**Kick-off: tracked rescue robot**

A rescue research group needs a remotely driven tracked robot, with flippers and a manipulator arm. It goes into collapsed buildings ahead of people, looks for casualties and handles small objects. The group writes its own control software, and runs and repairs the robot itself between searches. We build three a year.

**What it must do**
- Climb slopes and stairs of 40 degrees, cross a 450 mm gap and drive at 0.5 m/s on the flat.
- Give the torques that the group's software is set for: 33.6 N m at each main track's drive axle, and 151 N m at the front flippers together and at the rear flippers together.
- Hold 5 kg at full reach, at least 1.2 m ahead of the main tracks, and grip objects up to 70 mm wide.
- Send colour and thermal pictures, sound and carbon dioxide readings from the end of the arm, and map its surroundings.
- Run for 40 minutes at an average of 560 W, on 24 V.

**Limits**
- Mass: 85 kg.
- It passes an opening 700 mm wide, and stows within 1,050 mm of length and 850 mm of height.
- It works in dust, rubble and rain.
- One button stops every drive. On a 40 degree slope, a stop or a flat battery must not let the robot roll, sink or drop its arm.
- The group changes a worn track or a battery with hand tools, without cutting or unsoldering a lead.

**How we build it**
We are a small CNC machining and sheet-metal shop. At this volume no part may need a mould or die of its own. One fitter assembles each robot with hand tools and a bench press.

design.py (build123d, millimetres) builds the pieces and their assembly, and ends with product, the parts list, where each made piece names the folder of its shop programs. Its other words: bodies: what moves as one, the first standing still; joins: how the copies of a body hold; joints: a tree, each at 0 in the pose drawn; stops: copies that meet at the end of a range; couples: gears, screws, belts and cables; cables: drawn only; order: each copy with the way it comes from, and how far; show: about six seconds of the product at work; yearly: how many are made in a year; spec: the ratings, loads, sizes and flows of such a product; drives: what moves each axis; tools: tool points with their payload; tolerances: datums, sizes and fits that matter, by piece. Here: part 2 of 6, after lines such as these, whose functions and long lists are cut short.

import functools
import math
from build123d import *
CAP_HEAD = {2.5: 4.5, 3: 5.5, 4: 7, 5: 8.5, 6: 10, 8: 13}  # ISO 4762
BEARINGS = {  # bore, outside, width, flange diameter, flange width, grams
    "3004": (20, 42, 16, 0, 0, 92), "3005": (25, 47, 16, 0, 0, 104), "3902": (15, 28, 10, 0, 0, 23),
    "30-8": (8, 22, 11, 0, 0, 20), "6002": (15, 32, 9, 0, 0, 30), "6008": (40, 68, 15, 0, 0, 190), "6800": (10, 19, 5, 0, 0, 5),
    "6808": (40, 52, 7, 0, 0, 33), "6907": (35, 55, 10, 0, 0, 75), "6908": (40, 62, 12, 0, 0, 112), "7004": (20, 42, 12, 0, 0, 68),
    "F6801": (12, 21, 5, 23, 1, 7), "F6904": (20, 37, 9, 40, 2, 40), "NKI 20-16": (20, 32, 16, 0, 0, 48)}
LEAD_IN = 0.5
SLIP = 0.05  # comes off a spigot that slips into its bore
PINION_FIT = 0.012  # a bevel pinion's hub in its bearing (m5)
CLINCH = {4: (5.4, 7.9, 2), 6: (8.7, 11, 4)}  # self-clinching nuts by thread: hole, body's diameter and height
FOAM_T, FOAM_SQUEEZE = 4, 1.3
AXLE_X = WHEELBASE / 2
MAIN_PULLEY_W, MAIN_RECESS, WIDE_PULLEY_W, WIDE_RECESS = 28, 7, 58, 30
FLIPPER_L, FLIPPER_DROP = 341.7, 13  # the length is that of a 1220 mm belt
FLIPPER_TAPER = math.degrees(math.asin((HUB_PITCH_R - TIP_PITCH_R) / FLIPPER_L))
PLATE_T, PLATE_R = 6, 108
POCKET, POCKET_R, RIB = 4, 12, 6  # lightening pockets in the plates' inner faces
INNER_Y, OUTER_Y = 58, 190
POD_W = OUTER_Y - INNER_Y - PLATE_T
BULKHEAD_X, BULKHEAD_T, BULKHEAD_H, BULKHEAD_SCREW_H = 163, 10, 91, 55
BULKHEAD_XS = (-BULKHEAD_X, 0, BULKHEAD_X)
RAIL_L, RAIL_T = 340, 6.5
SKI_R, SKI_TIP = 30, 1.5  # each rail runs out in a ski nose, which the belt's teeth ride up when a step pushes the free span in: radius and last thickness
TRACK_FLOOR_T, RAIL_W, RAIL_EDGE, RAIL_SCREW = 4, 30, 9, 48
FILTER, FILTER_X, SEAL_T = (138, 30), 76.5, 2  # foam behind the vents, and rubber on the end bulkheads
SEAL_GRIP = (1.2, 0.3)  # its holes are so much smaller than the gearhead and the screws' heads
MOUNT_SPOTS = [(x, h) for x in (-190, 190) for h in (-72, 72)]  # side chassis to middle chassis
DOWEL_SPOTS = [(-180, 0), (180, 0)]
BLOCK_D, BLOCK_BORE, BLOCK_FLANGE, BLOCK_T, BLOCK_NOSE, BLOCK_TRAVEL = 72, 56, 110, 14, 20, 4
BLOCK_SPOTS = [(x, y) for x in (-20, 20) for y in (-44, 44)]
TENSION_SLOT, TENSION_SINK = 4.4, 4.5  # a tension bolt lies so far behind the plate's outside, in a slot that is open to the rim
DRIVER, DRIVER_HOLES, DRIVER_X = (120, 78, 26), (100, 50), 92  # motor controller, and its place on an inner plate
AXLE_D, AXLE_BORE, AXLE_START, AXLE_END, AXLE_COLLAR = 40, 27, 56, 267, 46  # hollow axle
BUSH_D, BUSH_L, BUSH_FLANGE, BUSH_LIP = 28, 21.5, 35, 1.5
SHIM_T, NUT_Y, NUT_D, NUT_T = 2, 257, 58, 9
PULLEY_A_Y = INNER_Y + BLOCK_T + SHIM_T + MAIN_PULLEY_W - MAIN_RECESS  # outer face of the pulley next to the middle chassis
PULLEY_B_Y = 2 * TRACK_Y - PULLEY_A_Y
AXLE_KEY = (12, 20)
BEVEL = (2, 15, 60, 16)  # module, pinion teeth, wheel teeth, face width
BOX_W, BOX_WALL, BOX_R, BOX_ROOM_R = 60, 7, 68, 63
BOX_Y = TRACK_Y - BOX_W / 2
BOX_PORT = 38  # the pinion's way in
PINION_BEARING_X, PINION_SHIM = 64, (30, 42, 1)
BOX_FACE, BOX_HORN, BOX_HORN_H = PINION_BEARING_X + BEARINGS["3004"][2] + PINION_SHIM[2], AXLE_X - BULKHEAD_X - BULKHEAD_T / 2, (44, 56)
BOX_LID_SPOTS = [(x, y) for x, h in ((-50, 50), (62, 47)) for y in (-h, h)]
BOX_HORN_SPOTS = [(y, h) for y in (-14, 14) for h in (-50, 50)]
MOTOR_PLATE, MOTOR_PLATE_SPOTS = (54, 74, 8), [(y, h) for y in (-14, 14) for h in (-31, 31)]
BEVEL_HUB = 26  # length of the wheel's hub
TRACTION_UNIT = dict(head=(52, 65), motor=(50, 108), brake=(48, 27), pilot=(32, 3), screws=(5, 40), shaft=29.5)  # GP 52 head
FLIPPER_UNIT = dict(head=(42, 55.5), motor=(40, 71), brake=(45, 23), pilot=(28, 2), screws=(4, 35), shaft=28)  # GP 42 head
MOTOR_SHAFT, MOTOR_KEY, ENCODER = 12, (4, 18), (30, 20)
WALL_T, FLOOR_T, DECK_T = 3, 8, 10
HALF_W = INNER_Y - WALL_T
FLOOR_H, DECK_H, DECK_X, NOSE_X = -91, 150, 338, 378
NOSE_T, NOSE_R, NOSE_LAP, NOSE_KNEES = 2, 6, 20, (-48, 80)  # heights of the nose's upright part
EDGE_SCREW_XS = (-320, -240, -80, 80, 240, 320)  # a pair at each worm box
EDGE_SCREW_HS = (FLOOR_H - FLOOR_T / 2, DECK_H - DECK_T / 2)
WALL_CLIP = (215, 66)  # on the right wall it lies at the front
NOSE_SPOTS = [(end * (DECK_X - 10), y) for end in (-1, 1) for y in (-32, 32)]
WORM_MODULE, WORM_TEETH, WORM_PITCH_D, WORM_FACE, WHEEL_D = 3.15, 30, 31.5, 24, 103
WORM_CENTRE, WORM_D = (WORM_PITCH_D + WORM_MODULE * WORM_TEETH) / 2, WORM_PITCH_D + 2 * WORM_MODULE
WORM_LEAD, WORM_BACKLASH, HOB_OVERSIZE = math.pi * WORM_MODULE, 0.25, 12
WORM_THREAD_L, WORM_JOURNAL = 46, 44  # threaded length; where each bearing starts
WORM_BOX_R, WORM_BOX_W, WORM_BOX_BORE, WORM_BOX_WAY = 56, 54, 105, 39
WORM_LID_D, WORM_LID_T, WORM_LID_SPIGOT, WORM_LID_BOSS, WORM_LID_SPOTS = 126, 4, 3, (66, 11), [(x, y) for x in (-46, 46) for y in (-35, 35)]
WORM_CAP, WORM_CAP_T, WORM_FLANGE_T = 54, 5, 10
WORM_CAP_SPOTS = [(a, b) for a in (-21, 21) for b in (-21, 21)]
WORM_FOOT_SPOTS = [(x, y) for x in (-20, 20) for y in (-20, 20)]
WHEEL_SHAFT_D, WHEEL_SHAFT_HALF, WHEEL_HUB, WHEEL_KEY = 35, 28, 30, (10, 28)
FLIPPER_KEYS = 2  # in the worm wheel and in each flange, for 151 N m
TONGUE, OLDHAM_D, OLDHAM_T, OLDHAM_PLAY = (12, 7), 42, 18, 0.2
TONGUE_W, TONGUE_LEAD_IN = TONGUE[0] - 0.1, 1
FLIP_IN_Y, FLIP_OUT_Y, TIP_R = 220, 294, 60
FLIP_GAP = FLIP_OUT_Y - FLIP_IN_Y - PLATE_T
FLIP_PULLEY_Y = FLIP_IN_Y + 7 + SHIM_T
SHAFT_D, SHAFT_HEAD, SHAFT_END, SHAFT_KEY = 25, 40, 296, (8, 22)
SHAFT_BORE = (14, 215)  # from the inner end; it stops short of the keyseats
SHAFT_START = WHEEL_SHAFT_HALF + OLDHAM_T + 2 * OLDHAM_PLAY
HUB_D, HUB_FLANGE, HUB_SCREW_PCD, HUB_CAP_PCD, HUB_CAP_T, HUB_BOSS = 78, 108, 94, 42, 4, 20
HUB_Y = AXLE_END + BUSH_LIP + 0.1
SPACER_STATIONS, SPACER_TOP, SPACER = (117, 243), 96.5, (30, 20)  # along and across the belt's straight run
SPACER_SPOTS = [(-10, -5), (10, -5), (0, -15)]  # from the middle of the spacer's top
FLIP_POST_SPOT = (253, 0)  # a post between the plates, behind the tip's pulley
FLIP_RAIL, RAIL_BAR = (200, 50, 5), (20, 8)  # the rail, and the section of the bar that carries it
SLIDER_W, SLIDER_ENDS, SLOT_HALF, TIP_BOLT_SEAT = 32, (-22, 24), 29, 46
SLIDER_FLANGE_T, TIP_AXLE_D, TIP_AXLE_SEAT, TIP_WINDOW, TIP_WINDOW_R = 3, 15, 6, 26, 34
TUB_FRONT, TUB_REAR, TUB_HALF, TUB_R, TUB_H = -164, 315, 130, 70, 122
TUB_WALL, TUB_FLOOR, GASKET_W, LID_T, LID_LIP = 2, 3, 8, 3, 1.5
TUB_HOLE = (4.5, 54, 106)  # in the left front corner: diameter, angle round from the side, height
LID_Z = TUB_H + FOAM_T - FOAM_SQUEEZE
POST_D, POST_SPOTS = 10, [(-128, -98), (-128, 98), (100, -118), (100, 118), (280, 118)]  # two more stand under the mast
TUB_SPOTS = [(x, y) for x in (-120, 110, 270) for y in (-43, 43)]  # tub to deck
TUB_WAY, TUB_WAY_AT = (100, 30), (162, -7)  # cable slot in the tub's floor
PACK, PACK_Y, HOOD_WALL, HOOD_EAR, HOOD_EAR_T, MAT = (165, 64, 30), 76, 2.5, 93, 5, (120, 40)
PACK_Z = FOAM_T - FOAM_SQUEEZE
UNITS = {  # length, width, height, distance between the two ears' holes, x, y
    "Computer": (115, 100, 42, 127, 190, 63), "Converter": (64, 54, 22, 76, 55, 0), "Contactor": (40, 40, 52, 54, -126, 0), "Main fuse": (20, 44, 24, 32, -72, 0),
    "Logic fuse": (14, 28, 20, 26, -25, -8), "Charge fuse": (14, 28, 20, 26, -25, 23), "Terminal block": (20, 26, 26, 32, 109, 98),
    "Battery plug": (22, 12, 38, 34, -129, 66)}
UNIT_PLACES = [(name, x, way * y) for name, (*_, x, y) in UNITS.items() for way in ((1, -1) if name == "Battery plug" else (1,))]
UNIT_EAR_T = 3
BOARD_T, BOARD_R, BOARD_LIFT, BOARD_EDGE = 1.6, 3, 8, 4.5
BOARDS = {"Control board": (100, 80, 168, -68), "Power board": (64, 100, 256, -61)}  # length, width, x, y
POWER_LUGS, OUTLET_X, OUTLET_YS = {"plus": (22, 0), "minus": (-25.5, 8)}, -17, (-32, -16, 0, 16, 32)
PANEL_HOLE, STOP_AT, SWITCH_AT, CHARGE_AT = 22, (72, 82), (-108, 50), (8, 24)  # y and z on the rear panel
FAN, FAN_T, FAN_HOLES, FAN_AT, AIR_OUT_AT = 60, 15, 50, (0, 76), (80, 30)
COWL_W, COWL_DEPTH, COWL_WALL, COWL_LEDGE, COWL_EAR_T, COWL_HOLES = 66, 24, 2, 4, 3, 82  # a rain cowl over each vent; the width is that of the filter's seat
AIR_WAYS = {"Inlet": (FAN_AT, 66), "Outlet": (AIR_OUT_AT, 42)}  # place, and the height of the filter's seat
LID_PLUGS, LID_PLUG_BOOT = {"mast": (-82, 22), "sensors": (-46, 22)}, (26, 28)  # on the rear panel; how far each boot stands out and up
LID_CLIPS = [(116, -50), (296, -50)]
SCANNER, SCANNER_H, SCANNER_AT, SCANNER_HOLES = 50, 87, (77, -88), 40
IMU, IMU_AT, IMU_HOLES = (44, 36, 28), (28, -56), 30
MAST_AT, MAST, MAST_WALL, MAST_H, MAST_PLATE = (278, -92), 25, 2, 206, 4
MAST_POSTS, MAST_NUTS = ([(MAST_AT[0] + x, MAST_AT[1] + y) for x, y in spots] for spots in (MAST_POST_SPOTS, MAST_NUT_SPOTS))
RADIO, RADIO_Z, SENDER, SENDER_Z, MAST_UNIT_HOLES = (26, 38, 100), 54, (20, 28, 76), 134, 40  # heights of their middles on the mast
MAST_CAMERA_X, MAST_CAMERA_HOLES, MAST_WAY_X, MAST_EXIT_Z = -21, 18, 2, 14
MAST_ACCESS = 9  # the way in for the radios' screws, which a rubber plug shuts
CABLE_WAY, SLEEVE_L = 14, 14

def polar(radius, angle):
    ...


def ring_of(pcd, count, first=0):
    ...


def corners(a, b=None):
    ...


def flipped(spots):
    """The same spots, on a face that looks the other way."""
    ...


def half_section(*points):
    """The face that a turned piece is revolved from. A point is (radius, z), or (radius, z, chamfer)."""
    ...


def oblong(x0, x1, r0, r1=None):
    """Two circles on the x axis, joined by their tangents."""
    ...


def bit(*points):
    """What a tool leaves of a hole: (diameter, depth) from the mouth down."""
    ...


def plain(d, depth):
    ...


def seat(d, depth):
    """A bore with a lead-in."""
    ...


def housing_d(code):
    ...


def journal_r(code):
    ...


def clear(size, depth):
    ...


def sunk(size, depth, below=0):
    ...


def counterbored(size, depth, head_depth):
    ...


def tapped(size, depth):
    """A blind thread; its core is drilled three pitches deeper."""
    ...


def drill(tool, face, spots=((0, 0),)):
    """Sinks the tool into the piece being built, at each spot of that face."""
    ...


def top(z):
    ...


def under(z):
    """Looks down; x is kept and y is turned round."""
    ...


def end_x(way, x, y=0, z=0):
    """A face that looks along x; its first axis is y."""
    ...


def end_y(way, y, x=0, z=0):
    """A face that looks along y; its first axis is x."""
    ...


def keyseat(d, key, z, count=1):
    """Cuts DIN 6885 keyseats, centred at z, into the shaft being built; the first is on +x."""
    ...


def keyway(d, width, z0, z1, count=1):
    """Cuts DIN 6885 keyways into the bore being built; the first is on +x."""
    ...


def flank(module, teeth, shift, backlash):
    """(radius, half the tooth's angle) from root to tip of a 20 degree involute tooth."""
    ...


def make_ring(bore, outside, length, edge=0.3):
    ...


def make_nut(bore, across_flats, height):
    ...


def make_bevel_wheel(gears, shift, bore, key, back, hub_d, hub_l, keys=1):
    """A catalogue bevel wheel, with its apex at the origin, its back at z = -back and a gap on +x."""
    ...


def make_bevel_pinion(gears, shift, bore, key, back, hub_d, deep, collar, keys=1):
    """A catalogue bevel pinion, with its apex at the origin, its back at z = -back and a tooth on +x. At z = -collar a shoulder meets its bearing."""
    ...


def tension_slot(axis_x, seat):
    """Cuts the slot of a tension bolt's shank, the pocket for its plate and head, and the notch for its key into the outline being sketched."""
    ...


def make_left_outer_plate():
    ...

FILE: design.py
def make_right_outer_plate():
    left = make_left_outer_plate()
    with BuildPart() as part:
        add(mirror(left, Plane.XZ, mode=Mode.PRIVATE))
    return part.part


def make_bulkhead():
    with BuildPart() as part:
        with BuildSketch():
            Rectangle(POD_W, 2 * BULKHEAD_H)
            Circle(31, mode=Mode.SUBTRACT)
            with Locations((-47, 0), (47, 0)):
                SlotOverall(96, 12, rotation=90, mode=Mode.SUBTRACT)
            with Locations((0, -72), (0, 72)):
                SlotOverall(76, 26, mode=Mode.SUBTRACT)
        extrude(amount=BULKHEAD_T)
        drill(clear(5, BULKHEAD_T), top(BULKHEAD_T), BOX_HORN_SPOTS)
        for way in (-1, 1):
            drill(tapped(5, 12), end_x(way, way * POD_W / 2, z=BULKHEAD_T / 2), [(-BULKHEAD_SCREW_H, 0), (BULKHEAD_SCREW_H, 0)])
            drill(tapped(4, 12), end_y(way, way * BULKHEAD_H, z=BULKHEAD_T / 2), [(-RAIL_SCREW, 0), (RAIL_SCREW, 0)])
    return part.part


def make_bay_seal(front):
    """It shuts a track's motor bay at an end bulkhead. The front one grips the gearhead and the screws' heads."""
    with BuildPart() as part:
        with BuildSketch():
            Rectangle(POD_W, 2 * BULKHEAD_H)
        extrude(amount=SEAL_T)
        if front:
            drill(plain(TRACTION_UNIT["head"][0] - SEAL_GRIP[0], SEAL_T), top(SEAL_T))
            drill(plain(CAP_HEAD[5] - SEAL_GRIP[1], SEAL_T), top(SEAL_T), BOX_HORN_SPOTS)
    return part.part


def make_front_bay_seal():
    return make_bay_seal(True)


def make_rear_bay_seal():
    return make_bay_seal(False)


def make_vent_filter():
    with BuildPart() as part:
        with BuildSketch():
            RectangleRounded(*FILTER, 3)
        extrude(amount=FOAM_T)
    return part.part


def make_track_floor():
    """It carries the belt's rails, and keeps what the belt brings round out of the motor bay."""
    with BuildPart() as part:
        with BuildSketch():
            RectangleRounded(RAIL_L, POD_W - 0.6, 2)
        extrude(amount=TRACK_FLOOR_T)
        drill(clear(4, TRACK_FLOOR_T), top(TRACK_FLOOR_T), [(x, way * RAIL_SCREW) for x in BULKHEAD_XS for way in (-1, 1)])
    return part.part


def ski_length(thick):
    return round(math.sqrt(SKI_R**2 - (SKI_R - thick + SKI_TIP) ** 2), 1)


def make_rail(length, width, thick, corner, middle, spots):
    """The belt's teeth run on its top, which is flat over that length and has a ski nose beyond each end."""
    with BuildPart() as part:
        with BuildSketch():
            with Locations((0, middle)):
                RectangleRounded(length + 2 * ski_length(thick), width, corner)
        extrude(amount=thick)
        with BuildSketch(Plane.XZ):
            with Locations((0, thick - SKI_R)):
                SlotCenterToCenter(length, 2 * SKI_R)
        extrude(amount=width, both=True, mode=Mode.INTERSECT)
        drill(sunk(4, thick), top(thick), spots)
    return part.part


def make_main_rail():
    return make_rail(RAIL_L, RAIL_W, RAIL_T, 3, RAIL_W / 2 - RAIL_EDGE, [(x, 0) for x in BULKHEAD_XS])


def make_bearing_block():
    """Its spigot lies in the side plate, from z = 0."""
    outside, width = housing_d("6908"), BEARINGS["6908"][2]
    with BuildPart() as part:
        revolve(half_section((BLOCK_BORE / 2, 0), ((BLOCK_D - SLIP) / 2, 0, LEAD_IN), ((BLOCK_D - SLIP) / 2, PLATE_T), (BLOCK_FLANGE / 2, PLATE_T, LEAD_IN),
                             (BLOCK_FLANGE / 2, BLOCK_T, LEAD_IN),
                             (outside / 2, BLOCK_T, LEAD_IN), (outside / 2, BLOCK_T - width), (BLOCK_BORE / 2, BLOCK_T - width)), Axis.Z)
        drill(plain(5, BLOCK_T), top(BLOCK_T), BLOCK_SPOTS)
    return part.part


def make_tension_block():
    outside, width = housing_d("6908"), BEARINGS["6908"][2]
    with BuildPart() as part:
        extrude(oblong(0, BLOCK_NOSE, BLOCK_D / 2), amount=BLOCK_T)
        extrude(top(PLATE_T) * Face(Wire.make_circle(BLOCK_FLANGE / 2)), amount=BLOCK_T - PLATE_T)
        drill(seat(outside, width), top(BLOCK_T))
        drill(plain(BLOCK_BORE, BLOCK_T), top(BLOCK_T))
        drill(tapped(4, 19), end_x(1, BLOCK_NOSE + BLOCK_D / 2, z=TENSION_SINK))
    return part.part


MAIN_HUB = MAIN_PULLEY_W - MAIN_RECESS
AXLE_KEY_YS = (PULLEY_A_Y - MAIN_HUB / 2, BOX_Y + BOX_WALL + BEVEL_HUB / 2, PULLEY_B_Y + MAIN_HUB / 2, FLIP_PULLEY_Y + 11)


def make_hollow_axle():
    """z is the distance from the robot's middle. The outer end has an M40 x 1.5 thread."""
    r, shoulder, inside = AXLE_D / 2, INNER_Y + BLOCK_T - BEARINGS["6908"][2], BUSH_L - BUSH_LIP + 1
    with BuildPart() as part:
        revolve(half_section((BUSH_D / 2, AXLE_START, LEAD_IN), (AXLE_COLLAR / 2, AXLE_START, LEAD_IN), (AXLE_COLLAR / 2, shoulder), (r, shoulder),
                             (r, NUT_Y - 5), (r - 1.2, NUT_Y - 5), (r - 1.2, NUT_Y - 1), (r, NUT_Y - 1), (r, AXLE_END, 1), (BUSH_D / 2, AXLE_END, LEAD_IN),
                             (BUSH_D / 2, AXLE_END - inside), (AXLE_BORE / 2, AXLE_END - inside), (AXLE_BORE / 2, AXLE_START + inside),
                             (BUSH_D / 2, AXLE_START + inside)), Axis.Z)
        for y in AXLE_KEY_YS:
            keyseat(AXLE_D, AXLE_KEY, y)
    return part.part


def make_axle_shim():
    return make_ring(AXLE_D + 0.1, AXLE_COLLAR, SHIM_T)


def make_gear_spacer():
    return make_ring(AXLE_D + 0.1, AXLE_COLLAR, BOX_W - 2 * BOX_WALL - BEVEL_HUB)


def make_pulley_spacer():
    return make_ring(AXLE_D + 0.1, AXLE_COLLAR, PULLEY_B_Y - PULLEY_A_Y)


FLIP_SPACER_Y = OUTER_Y + PLATE_T - BLOCK_T + BEARINGS["6908"][2]


def make_flipper_standoff():
    return make_ring(AXLE_D + 0.1, AXLE_COLLAR, FLIP_IN_Y - FLIP_SPACER_Y)


def make_axle_bush():
    """A flanged, wrapped plain bearing 25 x 28 x 21.5."""
    with BuildPart() as part:
        revolve(half_section((SHAFT_D / 2 + 0.025, BUSH_LIP), (SHAFT_D / 2 + 0.025, BUSH_LIP - BUSH_L), (BUSH_D / 2, BUSH_LIP - BUSH_L, 0.4), (BUSH_D / 2, 0),
                             (BUSH_FLANGE / 2, 0), (BUSH_FLANGE / 2, BUSH_LIP)), Axis.Z)
    return part.part


def make_lock_nut():
    """DIN 981 KM8."""
    with BuildPart() as part:
        revolve(half_section((AXLE_D / 2, 0), (25, 0), (NUT_D / 2, 2.5), (NUT_D / 2, NUT_T), (AXLE_D / 2, NUT_T)), Axis.Z)
        with PolarLocations(NUT_D / 2, 4):
            Box(5, 6, 2 * NUT_T, mode=Mode.SUBTRACT)
    return part.part


def bevel_box_outline(reach):
    with BuildSketch() as sketch:
        Circle(BOX_R)
        Rectangle(reach, 2 * BOX_HORN_H[1], align=(Align.MIN, Align.CENTER))
        with Locations(*BOX_LID_SPOTS[:2]):
            Circle(7)
        fillet([v for v in sketch.vertices() if v.X < reach - 1], 6.5)
    return sketch.sketch


def make_bevel_box():
    """Two horns reach past the motor plate to the bulkhead."""
    height, outline = BOX_W - BOX_WALL, bevel_box_outline(BOX_HORN)
    with BuildPart() as part:
        with BuildSketch():
            add(outline)
            with Locations((BOX_FACE, 0)):
                RectangleRounded(60, 2 * BOX_HORN_H[0], 6.5, align=(Align.MIN, Align.CENTER), mode=Mode.SUBTRACT)
        extrude(amount=height)
        drill(plain(2 * BOX_ROOM_R, height - BOX_WALL), top(height))
        drill(seat(housing_d("6808"), BOX_WALL), top(BOX_WALL))
        drill(plain(BOX_PORT, BOX_FACE - 50), end_x(1, BOX_FACE, z=BOX_W / 2))
        drill(seat(housing_d("3004"), BOX_FACE - PINION_BEARING_X), end_x(1, BOX_FACE, z=BOX_W / 2))
        drill(tapped(4, 11), top(height), BOX_LID_SPOTS)
        drill(tapped(4, 10), end_x(1, BOX_FACE, z=BOX_W / 2), [(h, y) for y, h in MOTOR_PLATE_SPOTS])
        drill(tapped(5, 12), end_x(1, BOX_HORN, z=BOX_W / 2), [(h, y) for y, h in BOX_HORN_SPOTS])
    return part.part


def make_bevel_lid():
    outline = bevel_box_outline(BOX_FACE)
    with BuildPart() as part:
        extrude(outline, amount=BOX_WALL)
        drill(seat(housing_d("6808"), BOX_WALL), top(BOX_WALL))
        drill(sunk(4, BOX_WALL), top(BOX_WALL), BOX_LID_SPOTS)
    return part.part


def make_motor_plate():
    """The gearhead stands on z = 0."""
    width, height, thick = MOTOR_PLATE
    with BuildPart() as part:
        with BuildSketch():
            RectangleRounded(width, height, 3)
        extrude(amount=thick)
        drill(seat(TRACTION_UNIT["pilot"][0] + SLIP, TRACTION_UNIT["pilot"][1] + 0.3), under(0))
        drill(plain(MOTOR_SHAFT + 6, thick), under(0))
        drill(sunk(5, thick), top(thick), ring_of(TRACTION_UNIT["screws"][1], 4, 45))
        drill(clear(4, thick), top(thick), MOTOR_PLATE_SPOTS)
    return part.part


def make_traction_wheel():
    return make_bevel_wheel(BEVEL, 0.35, AXLE_D, AXLE_KEY[0], BOX_W / 2 - BOX_WALL, 50, BEVEL_HUB)


def make_traction_pinion():
    """Its hub runs in a bearing of its own, which takes the teeth's force off the gearhead."""
    return make_bevel_pinion(BEVEL, 0.35, MOTOR_SHAFT, MOTOR_KEY[0], BOX_FACE - PINION_SHIM[2], BEARINGS["3004"][0] + PINION_FIT, 22, PINION_BEARING_X)


def make_pinion_shim():
    return make_ring(*PINION_SHIM, 0.1)


# ================================================================ middle chassis
def nose_line():
    """The outside of the rear nose, from the floor's end round to the deck's."""
    return [(DECK_X + 2, FLOOR_H - FLOOR_T - NOSE_T), (NOSE_X, NOSE_KNEES[0]), (NOSE_X, NOSE_KNEES[1]), (DECK_X + 2, DECK_H + NOSE_T)]


def make_middle_wall():
    line = [(x, min(h, DECK_H)) for x, h in nose_line()]
    with BuildPart() as part:
        with BuildSketch() as sketch:
            Polygon(*line, *((-x, h) for x, h in line[::-1]), align=None)
            fillet(sketch.vertices(), NOSE_R + NOSE_T)
            with Locations((-AXLE_X, 0), (AXLE_X, 0)):
                Circle(BLOCK_FLANGE / 2, mode=Mode.SUBTRACT)  # room for the coupling and the block's screws
            with Locations((-110, 0), (110, 0)):
                RectangleRounded(72, 130, 20, mode=Mode.SUBTRACT)  # cable way
        extrude(amount=WALL_T)
        drill(sunk(4, WALL_T), top(WALL_T), [(x, h) for x in EDGE_SCREW_XS for h in EDGE_SCREW_HS] + [WALL_CLIP])
        drill(sunk(4, WALL_T), top(WALL_T), [(x, y + 40) for x, y in corners(*DRIVER_HOLES)])
        drill(plain(CLINCH[6][0], WALL_T), top(WALL_T), MOUNT_SPOTS)
        drill(plain(6, WALL_T), top(WALL_T), DOWEL_SPOTS)
    return part.part


def drill_edges(thick):
    for way in (-1, 1):
        drill(tapped(4, 10), end_y(way, way * HALF_W, z=thick / 2), [(x, 0) for x in EDGE_SCREW_XS])
    drill(plain(4, thick), top(thick), NOSE_SPOTS)


def make_middle_floor():
    """Its underside is z = FLOOR_T."""
    with BuildPart() as part:
        Box(2 * DECK_X, 2 * HALF_W, FLOOR_T, align=(Align.CENTER, Align.CENTER, Align.MIN))
        with BuildSketch():
            with GridLocations(214 + RIB, 1, 2, 1):
                RectangleRounded(214, 78, POCKET_R)
        extrude(amount=FLOOR_T - 3, mode=Mode.SUBTRACT)
        drill_edges(FLOOR_T)
        drill(sunk(6, FLOOR_T), top(FLOOR_T), [(end * AXLE_X + x, y) for end in (-1, 1) for x, y in WORM_FOOT_SPOTS])
    return part.part


def strip_section(line, thick, radius):
    """The section of a bent strip whose outside follows the line, turning left at each corner."""
    points = [Vector(*p) for p in line]
    ways = [(b - a).normalized() for a, b in zip(points, points[1:])]
    lefts = [Vector(-w.Y, w.X) for w in ways]
    inside = [p + (a + b) * (thick / (1 + a.dot(b))) for p, a, b in zip(points, [lefts[0], *lefts], [*lefts, lefts[-1]])]
    face = Face(Wire.make_polygon(points + inside[::-1]))
    for bends, r in ((points[1:-1], radius + thick), (inside[1:-1], radius)):
        face = face.fillet_2d(r, [v for v in face.vertices() if any((Vector(v) - p).length < 0.001 for p in bends)])
    return face


def nose_strip():
    line = nose_line()
    return [(DECK_X - NOSE_LAP, line[0][1]), *((x + 3 * (k in (0, 3)), h) for k, (x, h) in enumerate(line)), (DECK_X - NOSE_LAP, line[-1][1])]


def make_nose():
    """It closes an end of the middle chassis; y is the height."""
    with BuildPart() as part:
        extrude(strip_section(nose_strip(), NOSE_T, NOSE_R), amount=HALF_W - 0.3, both=True)
        for way, (_, h) in ((-1, nose_strip()[0]), (1, nose_strip()[-1])):
            drill(clear(4, NOSE_T), end_y(way, h), NOSE_SPOTS[2:])
    return part.part


def make_worm_box():
    """The wheel's axis is z, and the worm lies along x below it."""
    outside, width = housing_d("7004"), BEARINGS["7004"][2]
    with BuildPart() as part:
        with BuildSketch() as sketch:
            Circle(WORM_BOX_R)
            Rectangle(2 * WORM_BOX_R, -FLOOR_H, align=(Align.CENTER, Align.MAX))
            with Locations(*WORM_LID_SPOTS[1::2]):
                Circle(6)
            fillet([v for v in sketch.vertices() if v.Y > 1 and abs(Vector(v).length - WORM_BOX_R) < 0.001], 8.5)
        extrude(amount=WORM_BOX_W / 2, both=True)
        drill(plain(WORM_BOX_BORE, WORM_BOX_W), top(WORM_BOX_W / 2))
        drill(plain(WORM_BOX_WAY, 2 * WORM_BOX_R), end_x(1, WORM_BOX_R, -WORM_CENTRE))
        for way, side in ((1, top(WORM_BOX_W / 2)), (-1, under(-WORM_BOX_W / 2))):
            drill(seat(WORM_BOX_BORE, 1), side)
            drill(tapped(4, 9), side, WORM_LID_SPOTS)
            drill(seat(outside, width), end_x(way, way * WORM_BOX_R, -WORM_CENTRE))
            drill(tapped(4, 9), end_x(way, way * WORM_BOX_R, -WORM_CENTRE), WORM_CAP_SPOTS)
        drill(tapped(6, 10), end_y(-1, FLOOR_H), WORM_FOOT_SPOTS)
    return part.part


def make_worm_lid():
    """The box's side is z = 0."""
    outside, width, opening = housing_d("6907"), BEARINGS["6907"][2], 51
    floor, spigot, (boss, reach) = WHEEL_HUB / 2 + width - WORM_BOX_W / 2, (WORM_BOX_BORE - SLIP) / 2, WORM_LID_BOSS
    with BuildPart() as part:
        revolve(half_section((outside / 2, -reach, LEAD_IN), (boss / 2, -reach, LEAD_IN), (boss / 2, -WORM_LID_SPIGOT), (spigot, -WORM_LID_SPIGOT, LEAD_IN), (spigot, 0),
                             (WORM_LID_D / 2, 0), (WORM_LID_D / 2, WORM_LID_T, LEAD_IN),
                             (opening / 2, WORM_LID_T, LEAD_IN), (opening / 2, floor), (outside / 2, floor)), Axis.Z)
        drill(clear(4, WORM_LID_T), top(WORM_LID_T), WORM_LID_SPOTS)
    return part.part


def make_worm_cap():
    with BuildPart() as part:
        with BuildSketch():
            RectangleRounded(WORM_CAP, WORM_CAP, 6)
        extrude(amount=WORM_CAP_T)
        drill(plain(34, 1), under(0))
        drill(sunk(4, WORM_CAP_T), top(WORM_CAP_T), WORM_CAP_SPOTS)
    return part.part


def make_worm_flange():
    """The box is on z = 0, and the gearhead on top."""
    with BuildPart() as part:
        with BuildSketch():
            RectangleRounded(WORM_CAP, WORM_CAP, 6)
        extrude(amount=WORM_FLANGE_T)
        drill(seat(FLIPPER_UNIT["pilot"][0] + SLIP, WORM_FLANGE_T), top(WORM_FLANGE_T))
        drill(plain(34, 1), under(0))
        drill(counterbored(4, WORM_FLANGE_T, 5), under(0), ring_of(FLIPPER_UNIT["screws"][1], 4))
        drill(clear(4, WORM_FLANGE_T), top(WORM_FLANGE_T), WORM_CAP_SPOTS)
    return part.part


WORM_ROOT = WORM_D - 4.5 * WORM_MODULE
WORM_GROOVE = math.pi * WORM_MODULE / 2 - 2.5 * WORM_MODULE * math.tan(math.radians(20)) + WORM_BACKLASH  # at the root, with backlash
WORM_BORE_L = FLIPPER_UNIT["shaft"] - WORM_FLANGE_T + 2


def make_worm():
    """A single right-hand start, with a groove on +x at z = 0. The gearhead's shaft enters at the top."""
    journal, neck, half = journal_r("7004"), WORM_ROOT / 2 - 0.2, WORM_THREAD_L / 2
    lower = [(journal, -WORM_BOX_R, LEAD_IN), (journal, -WORM_JOURNAL), (neck, -WORM_JOURNAL), (neck, -half), (WORM_D / 2, -half)]
    rise = (WORM_D - WORM_ROOT) / 2 + 0.5
    wide = WORM_GROOVE / 2 + rise * math.tan(math.radians(20))
    section = half_section((WORM_ROOT / 2, -WORM_GROOVE / 2), (WORM_ROOT / 2 + rise, -wide), (WORM_ROOT / 2 + rise, wide), (WORM_ROOT / 2, WORM_GROOVE / 2))
    turn = Solid.sweep(section, Wire([Edge.make_helix(WORM_LEAD, WORM_LEAD, WORM_ROOT / 2)]), is_frenet=True)
    with BuildPart() as part:
        revolve(half_section((0, -WORM_BOX_R), *lower, *((p[0], -p[1], *p[2:]) for p in lower[::-1]), (0, WORM_BOX_R)), Axis.Z)
        for k in range(-3, 3):
            add(Pos(0, 0, k * WORM_LEAD) * turn, mode=Mode.SUBTRACT, clean=False)
        drill(seat(MOTOR_SHAFT, WORM_BORE_L + 3), top(WORM_BOX_R))
        keyway(MOTOR_SHAFT, MOTOR_KEY[0], WORM_BOX_R - WORM_BORE_L + 2, WORM_BOX_R)
    return part.part


def worm_wheel_gap():
    """A tooth gap on +x. It wraps round the worm, and is crowned as by an oversize hob."""
    centre, lead, wrap = WORM_CENTRE + HOB_OVERSIZE, WORM_LEAD * (1 + 2 * HOB_OVERSIZE / WORM_PITCH_D), 80
    side = [polar(r, 180 / WORM_TEETH - a) for r, a in flank(WORM_MODULE, WORM_TEETH, 0, 0)]
    left, right = ([Vector(centre - x, 0, way * y) for x, y in side] for way in (1, -1))
    over = [points[-1] + (points[-1] - points[-2]) * 1.2 for points in (left, right)]
    section = Face(Wire([Edge.make_spline(left + over[:1]), Edge.make_line(*over), Edge.make_spline(over[1:] + right[::-1]), Edge.make_line(right[0], left[0])]))
    gap = Solid.sweep(section, Wire([Edge.make_helix(lead, lead * wrap / 360, left[0].X)]), is_frenet=True)
    return Plane((centre, 0, 0), (-1, 0, 0), (0, 1, 0)).location * Pos(0, 0, -lead * wrap / 720) * Rot(0, 0, -wrap / 2) * gap


def make_worm_wheel():
    """A throated wheel. In the middle of the face a tooth is on +x."""
    rim, hub, web, gap = WORM_MODULE * (WORM_TEETH / 2 - 3), 24, 5, worm_wheel_gap()
    upper = [(WHEEL_D / 2, WORM_FACE / 2, 2), (rim, WORM_FACE / 2), (rim, web), (hub, web), (hub, WHEEL_HUB / 2), ((WHEEL_SHAFT_D + SLIP) / 2, WHEEL_HUB / 2, LEAD_IN)]
    with BuildPart() as part:
        revolve(half_section(*upper, *((p[0], -p[1], *p[2:]) for p in upper[::-1])), Axis.Z)
        Torus(WORM_CENTRE, WORM_PITCH_D / 2 - WORM_MODULE, mode=Mode.SUBTRACT)
        add([gap.rotate(Axis.Z, 360 * (k + 0.5) / WORM_TEETH) for k in range(WORM_TEETH)], mode=Mode.SUBTRACT)
        keyway(WHEEL_SHAFT_D, WHEEL_KEY[0], -WHEEL_HUB / 2, WHEEL_HUB / 2, FLIPPER_KEYS)
    return part.part


def beside_tongue(root, end):
    """What is milled away on both sides of an Oldham tongue that lies along x, from its root to its end."""
    half, way = TONGUE_W / 2, math.copysign(1, end - root)
    start, past = end - way * TONGUE_LEAD_IN, end + way * TONGUE_LEAD_IN
    line = [(half, root), (half, start), (half - 2 * TONGUE_LEAD_IN, past), (OLDHAM_D, past), (OLDHAM_D, root)]
    return [Solid.extrude(Face(Wire.make_polygon([(-OLDHAM_D, side * y, z) for y, z in line])), (2 * OLDHAM_D, 0, 0)) for side in (-1, 1)]


def make_wheel_shaft():
    """Each end has a tongue along x for its Oldham disc."""
    r, end = journal_r("6907"), WHEEL_SHAFT_HALF + TONGUE[1]
    with BuildPart() as part:
        revolve(half_section((0, -end), (r, -end, LEAD_IN), (r, end, LEAD_IN), (0, end)), Axis.Z)
        for way in (-1, 1):
            add(beside_tongue(way * WHEEL_SHAFT_HALF, way * end), mode=Mode.SUBTRACT)
        keyseat(WHEEL_SHAFT_D, WHEEL_KEY, 0, FLIPPER_KEYS)
    return part.part


def make_oldham_disc():
    """The lead-ins of slot and tongue together catch 2 mm or 5 degrees."""
    half = TONGUE[0] / 2
    side = [(half + TONGUE_LEAD_IN, 0), (half, TONGUE_LEAD_IN), (half, TONGUE[1])]
    with BuildPart() as part:
        revolve(half_section((0, 0), (OLDHAM_D / 2, 0, LEAD_IN), (OLDHAM_D / 2, OLDHAM_T, LEAD_IN), (0, OLDHAM_T)), Axis.Z)
        with BuildSketch(Plane.YZ):
            Polygon(*side, *((-a, b) for a, b in side[::-1]), align=None)
        extrude(amount=OLDHAM_D, both=True, mode=Mode.SUBTRACT)
        with BuildSketch(Plane((0, 0, OLDHAM_T), (1, 0, 0), (0, 1, 0))):
            Polygon(*side, *((-a, b) for a, b in side[::-1]), align=None)
        extrude(amount=OLDHAM_D, both=True, mode=Mode.SUBTRACT)
    return part.part


# ================================================================ flippers
SHAFT_KEY_Y = HUB_Y + 2 + SHAFT_KEY[1] / 2


def make_flipper_shaft():
    """z is the distance from the robot's middle. The head is the outer hub of the Oldham coupling."""
    shoulder, start = AXLE_START - BUSH_LIP - 0.1, SHAFT_START - TONGUE[1]
    with BuildPart() as part:
        revolve(half_section((0, start), (SHAFT_HEAD / 2, start, LEAD_IN), (SHAFT_HEAD / 2, shoulder), (SHAFT_D / 2, shoulder),
                             (SHAFT_D / 2, SHAFT_END, LEAD_IN), (0, SHAFT_END)), Axis.Z)
        add(beside_tongue(SHAFT_START, start), rotation=(0, 0, 90), mode=Mode.SUBTRACT)
        keyseat(SHAFT_D, SHAFT_KEY, SHAFT_KEY_Y, FLIPPER_KEYS)
        drill(tapped(6, 16), top(SHAFT_END))
        drill(bit((SHAFT_BORE[0], 0), SHAFT_BORE, (0, SHAFT_BORE[1] + 0.3 * SHAFT_BORE[0])), under(start))
    return part.part


def on_run(way, along, out):
    """A spot of a flipper plate, measured along and across the upper (1) or lower (-1) straight run of the belt."""
    spot = Vector(along, out).rotate(Axis.Z, -FLIPPER_TAPER)
    return spot.X, way * spot.Y


OUTER_SPACER_SPOTS = [on_run(way, t + a, SPACER_TOP + b) for way in (-1, 1) for t in SPACER_STATIONS for a, b in SPACER_SPOTS]
INNER_SPACER_SPOTS = [on_run(way, t, SPACER_TOP - SPACER[1] / 2) for way in (-1, 1) for t in SPACER_STATIONS]

def make_flipper_plate(bore):
    """The teardrop, with the slider's slot and the notch for its tension bolt."""
    with BuildPart() as part:
        with BuildSketch():
            add(oblong(0, FLIPPER_L, PLATE_R, TIP_R))
            with Locations((FLIPPER_L, 0)):
                SlotOverall(2 * SLOT_HALF, SLIDER_W + 0.3, mode=Mode.SUBTRACT)
            tension_slot(FLIPPER_L, TIP_BOLT_SEAT)
        extrude(amount=PLATE_T)
        with BuildSketch() as pockets:
            add(oblong(116, 270, 57, 36))
            Rectangle(2 * FLIPPER_L, RIB, mode=Mode.SUBTRACT)
            with Locations(FLIP_POST_SPOT):
                Circle(POST_D / 2 + 2, mode=Mode.SUBTRACT)
            fillet([v for v in pockets.vertices() if abs(v.Y) < RIB], POCKET_R)
            SlotArc(Edge.make_three_point_arc(polar(80, 50), polar(80, 180), polar(80, -50)), 42)
        extrude(amount=POCKET, mode=Mode.SUBTRACT)
        drill(seat(bore, PLATE_T), under(0))
        drill(sunk(4, PLATE_T), top(PLATE_T), [FLIP_POST_SPOT])
    return part.part


def make_outer_flipper_plate():
    blank = make_flipper_plate(HUB_D)
    with BuildPart() as part:
        add(blank)
        drill(sunk(4, PLATE_T), top(PLATE_T), OUTER_SPACER_SPOTS + ring_of(HUB_SCREW_PCD, 6, 30))
    return part.part


def make_inner_flipper_plate():
    blank = make_flipper_plate(housing_d("6808"))
    with BuildPart() as part:
        add(blank)
        drill(sunk(6, PLATE_T), top(PLATE_T), INNER_SPACER_SPOTS)
    return part.part


def make_flipper_spacer():
    """Its top, which carries the rail, is y = 0; the rail's bar lies in its notch."""
    with BuildPart() as part:
        Box(*SPACER, FLIP_GAP, align=(Align.CENTER, Align.MAX, Align.MIN))
        drill(tapped(4, 9), top(FLIP_GAP), SPACER_SPOTS)
        drill(tapped(6, 12), under(0), [(0, SPACER[1] / 2)])
        with Locations((0, 0, FLIP_GAP / 2)):
            Box(SPACER[0], 2 * RAIL_BAR[1], RAIL_BAR[0] + 0.4, mode=Mode.SUBTRACT)
        drill(plain(4, SPACER[1]), end_y(1, 0, z=FLIP_GAP / 2))
    return part.part


def make_post(length):
    with BuildPart() as part:
        revolve(half_section((0, 0), (POST_D / 2, 0, LEAD_IN), (POST_D / 2, length, LEAD_IN), (0, length)), Axis.Z)
        for face in (top(length), under(0)):
            drill(tapped(4, 10), face)
    return part.part


def make_flipper_post():
    return make_post(FLIP_GAP)


RAIL_SPOTS = [(t - sum(SPACER_STATIONS) / 2, 0) for t in SPACER_STATIONS]


def make_rail_bar():
    with BuildPart() as part:
        Box(FLIP_RAIL[0], *RAIL_BAR, align=(Align.CENTER, Align.CENTER, Align.MAX))
        drill(clear(4, RAIL_BAR[1]), top(0), RAIL_SPOTS)
    return part.part


def make_flipper_rail():
    return make_rail(*FLIP_RAIL, 6, 0, RAIL_SPOTS)


HUB_CAP_Y = FLIP_OUT_Y + PLATE_T - HUB_CAP_T


def make_flipper_flange():
    """z is the distance from the robot's middle."""
    with BuildPart() as part:
        revolve(half_section((SHAFT_D / 2, HUB_Y, LEAD_IN), (27, HUB_Y, LEAD_IN), (27, FLIP_OUT_Y - 8), (HUB_FLANGE / 2, FLIP_OUT_Y - 8, LEAD_IN),
                             (HUB_FLANGE / 2, FLIP_OUT_Y),
                             ((HUB_D - SLIP) / 2, FLIP_OUT_Y), ((HUB_D - SLIP) / 2, HUB_CAP_Y, LEAD_IN), (SHAFT_D / 2, HUB_CAP_Y)), Axis.Z)
        keyway(SHAFT_D, SHAFT_KEY[0], HUB_Y, HUB_CAP_Y, FLIPPER_KEYS)
        drill(plain(4, 8), top(FLIP_OUT_Y), ring_of(HUB_SCREW_PCD, 6, 30))
        drill(tapped(4, 10), top(HUB_CAP_Y), ring_of(HUB_CAP_PCD, 6, 30))
    return part.part


def make_hub_cap():
    with BuildPart() as part:
        revolve(half_section((0, 0), (HUB_D / 2 - 0.15, 0), (HUB_D / 2 - 0.15, HUB_CAP_T, LEAD_IN), (HUB_BOSS / 2, HUB_CAP_T), (HUB_BOSS / 2, HUB_CAP_T + 2, LEAD_IN),
                             (0, HUB_CAP_T + 2)), Axis.Z)
        drill(sunk(6, HUB_CAP_T + 2), top(HUB_CAP_T + 2))
        drill(sunk(4, HUB_CAP_T), top(HUB_CAP_T), ring_of(HUB_CAP_PCD, 6, 30))
    return part.part


SLIDER_BOSS = (FLIP_GAP - WIDE_PULLEY_W) / 2


def make_tip_slider():
    """It lies in the plate's slot from z = 0 outward, with a flange and a boss for the axle behind the plate."""
    first, last = SLIDER_ENDS[0] + SLIDER_W / 2, SLIDER_ENDS[1] - SLIDER_W / 2
    with BuildPart() as part:
        extrude(top(-SLIDER_FLANGE_T) * oblong(first, last, SLIDER_W / 2), amount=SLIDER_FLANGE_T + PLATE_T - 0.2)
        extrude(oblong(first, last - 5, SLIDER_W / 2 + 4), amount=-SLIDER_FLANGE_T)
        Cylinder(10, SLIDER_BOSS, align=(Align.CENTER, Align.CENTER, Align.MAX))
        drill(seat(TIP_AXLE_D + SLIP, TIP_AXLE_SEAT), under(-SLIDER_BOSS))
        drill(sunk(5, 12), top(PLATE_T - 0.2))
        drill(tapped(4, 12), end_x(1, SLIDER_ENDS[1], z=PLATE_T - TENSION_SINK))
    return part.part


def make_tip_axle():
    """It stops short of the sliders' floors, so that their screws clamp the bearings' inner rings."""
    end, shoulder = WIDE_PULLEY_W / 2 + TIP_AXLE_SEAT - 0.2, WIDE_PULLEY_W / 2 - BEARINGS["6002"][2]
    with BuildPart() as part:
        revolve(half_section((0, -end), (TIP_AXLE_D / 2, -end, LEAD_IN), (TIP_AXLE_D / 2, -shoulder), (9, -shoulder), (9, shoulder), (TIP_AXLE_D / 2, shoulder),
                             (TIP_AXLE_D / 2, end, LEAD_IN), (0, end)), Axis.Z)
        for face in (top(end), under(-end)):
            drill(tapped(5, 12), face)
    return part.part


# ================================================================ tub and mast
def tub_outline(grow):
    with BuildSketch() as sketch:
        with Locations(((TUB_FRONT + TUB_REAR) / 2, 0)):
            Rectangle(TUB_REAR - TUB_FRONT + 2 * grow, 2 * (TUB_HALF + grow))
        fillet(sketch.vertices().group_by(Axis.X)[0], TUB_R + grow)
    return sketch.sketch


def board_spots(name):
    return corners(BOARDS[name][0] - 2 * BOARD_EDGE, BOARDS[name][1] - 2 * BOARD_EDGE)


HOOD_SPOTS, UNIT_SPOTS = corners(2 * HOOD_EAR, 2 * PACK_Y), [(x + way * UNITS[name][3] / 2, y) for name, x, y in UNIT_PLACES for way in (-1, 1)]


def make_tub_floor():
    outline = tub_outline(-TUB_WALL)
    with BuildPart() as part:
        with BuildSketch():
            add(outline)
            with Locations(TUB_WAY_AT):
                SlotOverall(*TUB_WAY, mode=Mode.SUBTRACT)
        extrude(amount=TUB_FLOOR)
        drill(clear(5, TUB_FLOOR), top(TUB_FLOOR), TUB_SPOTS)
        drill(clear(4, TUB_FLOOR), top(TUB_FLOOR), POST_SPOTS + MAST_POSTS)
        drill(plain(CLINCH[4][0], TUB_FLOOR), top(TUB_FLOOR), HOOD_SPOTS + UNIT_SPOTS)
        drill(plain(4.2, TUB_FLOOR), top(TUB_FLOOR), [(BOARDS[name][2] + x, BOARDS[name][3] + y) for name in BOARDS for x, y in board_spots(name)])
    return part.part


def make_edge_grommet():
    """It lines the slot in the tub's floor, which lies from z = 0 up."""
    with BuildPart() as part:
        for grow, z, height, mode in ((0.8, -1.5, 1.5, Mode.ADD), (0, 0, TUB_FLOOR, Mode.ADD), (3, TUB_FLOOR, 1.5, Mode.ADD), (-2, -1.5, TUB_FLOOR + 3, Mode.SUBTRACT)):
            with BuildSketch(top(z)):
                SlotOverall(TUB_WAY[0] + 2 * grow, TUB_WAY[1] + 2 * grow)
            extrude(amount=height, mode=mode)
    return part.part


TUB_LINE = [(TUB_REAR, TUB_HALF), (TUB_FRONT, TUB_HALF), (TUB_FRONT, -TUB_HALF), (TUB_REAR, -TUB_HALF)]


def make_tub_wall():
    d, angle, height = TUB_HOLE
    out = Vector(*polar(1, -90 - angle))
    with BuildPart() as part:
        extrude(strip_section(TUB_LINE, TUB_WALL, TUB_R - TUB_WALL), amount=TUB_H, dir=(0, 0, 1))
        drill(plain(d, 2 * TUB_WALL), Plane(Vector(TUB_FRONT + TUB_R, TUB_R - TUB_HALF, height) + out * TUB_R, z_dir=out))
    return part.part


COWL_SPOTS = [(y + way * COWL_HOLES / 2, z) for (y, z), _ in AIR_WAYS.values() for way in (-1, 1)]


def make_rear_panel():
    """x is the robot's y, and y the height."""
    with BuildPart() as part:
        with BuildSketch():
            Rectangle(2 * (TUB_HALF - TUB_WALL), TUB_H, align=(Align.CENTER, Align.MIN))
            with Locations(STOP_AT, SWITCH_AT, CHARGE_AT, *LID_PLUGS.values()):
                Circle(PANEL_HOLE / 2 + 0.15, mode=Mode.SUBTRACT)
            for k in range(-3, 4):
                with Locations((FAN_AT[0] + 7 * k, FAN_AT[1])):
                    SlotOverall(2 * round(math.sqrt(28**2 - (7 * k) ** 2)), 4, rotation=90, mode=Mode.SUBTRACT)
            with Locations(AIR_OUT_AT), GridLocations(7, 1, 8, 1):
                SlotOverall(32, 4, rotation=90, mode=Mode.SUBTRACT)
        extrude(amount=TUB_WALL)
        drill(clear(4, TUB_WALL), top(TUB_WALL), [(FAN_AT[0] + x, FAN_AT[1] + y) for x, y in corners(FAN_HOLES)])
        drill(plain(CLINCH[4][0], TUB_WALL), top(TUB_WALL), COWL_SPOTS)
    return part.part


def make_cowl(height):
    """It stands on the rear panel, with y up, and is open only downward. Its ledge squeezes the filter against the panel all round.."""
    seated = FOAM_T - FOAM_SQUEEZE
    with BuildPart() as part:
        with BuildSketch():
            RectangleRounded(COWL_W + 2 * COWL_WALL, height + 2 * COWL_WALL, 2 * COWL_WALL)
        extrude(amount=COWL_DEPTH)
        fillet(part.edges().group_by(Axis.Z)[-1], 1.5)
        with BuildSketch():
            SlotOverall(COWL_HOLES + 12, 12)
        extrude(amount=COWL_EAR_T)
        with BuildSketch():
            RectangleRounded(COWL_W, height, COWL_WALL)
        extrude(amount=seated, mode=Mode.SUBTRACT)
        with BuildSketch():
            RectangleRounded(COWL_W - 2 * COWL_LEDGE, height - 2 * COWL_LEDGE, COWL_WALL)
        extrude(amount=COWL_DEPTH - COWL_WALL, mode=Mode.SUBTRACT)
        with BuildSketch(top(seated + COWL_WALL)):
            with Locations((0, -height / 2)):
                RectangleRounded(COWL_W, 2 * height, COWL_WALL)
        extrude(amount=COWL_DEPTH - seated - 2 * COWL_WALL, mode=Mode.SUBTRACT)
        drill(clear(4, COWL_EAR_T), top(COWL_EAR_T), pair(COWL_HOLES))
    return part.part


def make_inlet_cowl():
    return make_cowl(AIR_WAYS["Inlet"][1])


def make_outlet_cowl():
    return make_cowl(AIR_WAYS["Outlet"][1])


def make_air_filter(height, heads=()):
    """Open-cell foam, stuck to its cowl's ledge, and taken off with the cowl to be rinsed."""
    with BuildPart() as part:
        with BuildSketch():
            RectangleRounded(COWL_W - 0.4, height - 0.4, COWL_WALL)
        extrude(amount=FOAM_T)
        for spot in heads:
            drill(plain(7.8, FOAM_T), top(FOAM_T), [spot])
    return part.part


def make_inlet_filter():
    return make_air_filter(AIR_WAYS["Inlet"][1], corners(FAN_HOLES))


def make_outlet_filter():
    return make_air_filter(AIR_WAYS["Outlet"][1])


def make_lid():
    """No lead passes through it: those of its units run outside, to two plugs on the rear panel."""
    outline = tub_outline(LID_LIP)
    with BuildPart() as part:
        with BuildSketch() as sketch:
            add(outline)
            fillet(sketch.vertices().group_by(Axis.X)[-1], 3)
        extrude(amount=LID_T)
        drill(clear(4, LID_T), top(LID_T), POST_SPOTS + MAST_POSTS)
        drill(plain(CLINCH[4][0], LID_T), top(LID_T), MAST_NUTS)
        drill(sunk(4, LID_T), under(0), flipped(LID_CLIPS))
        drill(clear(3, LID_T), top(LID_T), [(x + way * apart / 2, y) for (x, y), apart in ((SCANNER_AT, SCANNER_HOLES), (IMU_AT, IMU_HOLES)) for way in (-1, 1)])
    return part.part


def make_lid_gasket():
    outside, inside = tub_outline(LID_LIP - 0.5), tub_outline(LID_LIP - 0.5 - GASKET_W + 1)
    with BuildPart() as part:
        extrude(outside, amount=FOAM_T)
        extrude(inside, amount=FOAM_T, mode=Mode.SUBTRACT)
    return part.part


def make_lid_post():
    return make_post(LID_Z - TUB_FLOOR)


def make_battery_hood():
    """It holds two packs down."""
    room = (PACK[0] + 0.6, PACK[1] + 0.6, PACK_Z + 2 * PACK[2])
    with BuildPart() as part:
        with BuildSketch():
            RectangleRounded(room[0] + 2 * HOOD_WALL, room[1] + 2 * HOOD_WALL, HOOD_WALL)
        extrude(amount=room[2] + HOOD_WALL)
        with BuildSketch():
            SlotOverall(2 * HOOD_EAR + 14, 16)
        extrude(amount=HOOD_EAR_T)
        Box(*room, align=(Align.CENTER, Align.CENTER, Align.MIN), mode=Mode.SUBTRACT)
        with BuildSketch(Plane.XZ):
            with Locations((0, PACK[2])), GridLocations(52, 1, 3, 1):
                RectangleRounded(40, 40, 8)
        extrude(amount=room[1], both=True, mode=Mode.SUBTRACT)
        with BuildSketch(Plane.YZ):
            with Locations((0, PACK[2] + 3)):
                RectangleRounded(44, 46, 6)
        extrude(amount=room[0], mode=Mode.SUBTRACT)
        drill(clear(4, HOOD_EAR_T), top(HOOD_EAR_T), [(-HOOD_EAR, 0), (HOOD_EAR, 0)])
    return part.part


def make_battery_mat():
    with BuildPart() as part:
        with BuildSketch():
            RectangleRounded(*MAT, 4)
        extrude(amount=FOAM_T)
    return part.part


def make_battery_pack():
    with BuildPart() as part:
        Box(*PACK, align=(Align.CENTER, Align.CENTER, Align.MIN))
        fillet(part.edges().filter_by(Axis.X), 4)
    return part.part


def make_unit(name):
    """A bought unit with an ear at each end."""
    length, width, height, apart, *_ = UNITS[name]
    with BuildPart() as part:
        with BuildSketch():
            Circle(length / 2) if name == "Contactor" else RectangleRounded(length, width, 3)
        extrude(amount=height)
        with BuildSketch():
            SlotOverall(apart + 10, 12)
        extrude(amount=UNIT_EAR_T)
        if name in ("Computer", "Converter"):
            with Locations((0, 0, height)), GridLocations(1, 8, 1, int(width / 8) - 1):
                Box(length, 4, 10, mode=Mode.SUBTRACT)
        elif name == "Battery plug":  # the packs' plug stands in its socket
            with BuildSketch(top(height / 2)):
                Rectangle(length, width)
                RectangleRounded(length - 2, width - 2, 2, mode=Mode.SUBTRACT)
            extrude(amount=2, mode=Mode.SUBTRACT)
        elif name == "Terminal block":
            with Locations((0, 0, height)), GridLocations(1, 4, 1, 6):
                Box(length - 6, 2.5, 8, mode=Mode.SUBTRACT)
        else:
            with Locations((0, -width / 4, height), (0, width / 4, height)):
                Cylinder(3, 6, align=(Align.CENTER, Align.CENTER, Align.MIN))
        drill(clear(4, UNIT_EAR_T), top(UNIT_EAR_T), [(-apart / 2, 0), (apart / 2, 0)])
    return part.part


def make_board(name):
    with BuildPart() as part:
        with BuildSketch():
            RectangleRounded(*BOARDS[name][:2], BOARD_R)
        extrude(amount=BOARD_T)
        drill(plain(3.2, BOARD_T), top(BOARD_T), board_spots(name))
    return part.part


def make_control_board():
    return make_board("Control board")


def make_power_board():
    blank = make_board("Power board")
    with BuildPart() as part:
        add(blank)
        drill(plain(4.3, BOARD_T), top(BOARD_T), POWER_LUGS.values())
    return part.part


def make_board_standoff():
    return make_ring(3, 4.2, TUB_FLOOR + BOARD_LIFT, 0.1)


def make_stop_button():
    """The panel's outside is z = 0."""
    with BuildPart() as part:
        revolve(half_section((0, -44), (9.5, -44), (9.5, -14), (PANEL_HOLE / 2, -14), (PANEL_HOLE / 2, 0), (15, 0), (15, 10, 1), (9, 10), (9, 16), (20, 16), (20, 28),
                             (0, 28)), Axis.Z)
        fillet(part.edges().group_by(Axis.Z)[-1], 7)
    return part.part


def make_main_switch():
    with BuildPart() as part:
        revolve(half_section((0, -24), (9.5, -24), (9.5, -12), (PANEL_HOLE / 2, -12), (PANEL_HOLE / 2, 0), (14, 0), (14, 5, 1), (7, 5), (7, 12), (0, 12)), Axis.Z)
        with BuildSketch(top(12)):
            SlotOverall(26, 7, rotation=90)
        extrude(amount=12)
    return part.part


def make_charge_socket():
    """Its cap is on."""
    with BuildPart() as part:
        revolve(half_section((0, -24), (9.5, -24), (9.5, -12), (PANEL_HOLE / 2, -12), (PANEL_HOLE / 2, 0), (14, 0), (14, 3), (12, 3), (12, 12, 1.5), (0, 12)), Axis.Z)
    return part.part


def make_lid_plug():
    """A mated pair: the panel's socket, and the plug with its bayonet ring and a potted boot that points along y.."""
    out, up = LID_PLUG_BOOT
    with BuildPart() as part:
        revolve(half_section((0, -18), (9.5, -18), (9.5, -12), (PANEL_HOLE / 2, -12), (PANEL_HOLE / 2, 0), (14, 0), (14, 3), (10, 3), (10, 5), (12.5, 5, 0.5),
                             (12.5, 16, 1), (9, 16), (9, out + 9, 2), (0, out + 9)), Axis.Z)
        extrude(end_y(1, 0, z=out) * Face(Wire.make_circle(7)), amount=up)
    return part.part


def make_panel_nut():
    return make_nut(PANEL_HOLE, 27, 5)


def make_fan():
    with BuildPart() as part:
        with BuildSketch():
            RectangleRounded(FAN, FAN, 4)
            Circle(FAN / 2 - 2, mode=Mode.SUBTRACT)
            Circle(12)
            with PolarLocations(20, 7):
                Rectangle(20, 2.5, rotation=25)
        extrude(amount=FAN_T)
        drill(plain(4, FAN_T), top(FAN_T), corners(FAN_HOLES))
    return part.part


def make_laser_scanner():
    with BuildPart() as part:
        with BuildSketch():
            RectangleRounded(SCANNER, SCANNER, 6)
        extrude(amount=24)
        revolve(half_section((0, 24), (19, 24), (19, 38), (SCANNER / 2 + 2, 58), (SCANNER / 2 + 2, SCANNER_H, 3), (0, SCANNER_H)), Axis.Z)
        drill(plain(3, 8), under(0), [(-SCANNER_HOLES / 2, 0), (SCANNER_HOLES / 2, 0)])
    return part.part


def make_case(size, face, size_of_thread, spots):
    """A bought unit in a plain case that stands on z = 0, with tapped holes in one face."""
    with BuildPart() as part:
        Box(*size, align=(Align.CENTER, Align.CENTER, Align.MIN))
        fillet(part.edges().filter_by(Axis.Z), 3)
        chamfer(part.edges().group_by(Axis.Z)[-1], 1)
        drill(plain(size_of_thread, 9), face, spots)
    return part.part


def pair(apart):
    return [(-apart / 2, 0), (apart / 2, 0)]


def make_inertial_unit():
    return make_case(IMU, under(0), 3, pair(IMU_HOLES))


def make_access_point():
    return make_case(RADIO[::-1], under(0), 4, pair(MAST_UNIT_HOLES))


def make_video_transmitter():
    return make_case(SENDER[::-1], under(0), 4, pair(MAST_UNIT_HOLES))


MAST_UNIT_SPOTS = [(0, a) for a, _ in pair(MAST_UNIT_HOLES)]


def make_mast_tube():
    with BuildPart() as part:
        with BuildSketch():
            Rectangle(MAST, MAST)
            Rectangle(MAST - 2 * MAST_WALL, MAST - 2 * MAST_WALL, mode=Mode.SUBTRACT)
        extrude(amount=MAST_H)
        for way, z in ((-1, RADIO_Z), (1, SENDER_Z)):
            drill(clear(4, MAST_WALL), end_x(way, way * MAST / 2, z=z), MAST_UNIT_SPOTS)
            drill(plain(MAST_ACCESS, MAST_WALL), end_x(-way, -way * MAST / 2, z=z), MAST_UNIT_SPOTS)
            drill(plain(12, MAST_WALL), end_x(way, way * MAST / 2, z=z))  # cable way
        drill(plain(CABLE_WAY, MAST_WALL), end_x(1, MAST / 2, z=MAST_EXIT_Z))
    return part.part


def make_blanking_plug():
    """Its head lies on z = 0."""
    r = MAST_ACCESS / 2 + 0.1
    with BuildPart() as part:
        revolve(half_section((0, -3), (r, -3, 0.5), (r, 0), (6, 0), (6, 1.2, 0.6), (0, 1.2)), Axis.Z)
    return part.part
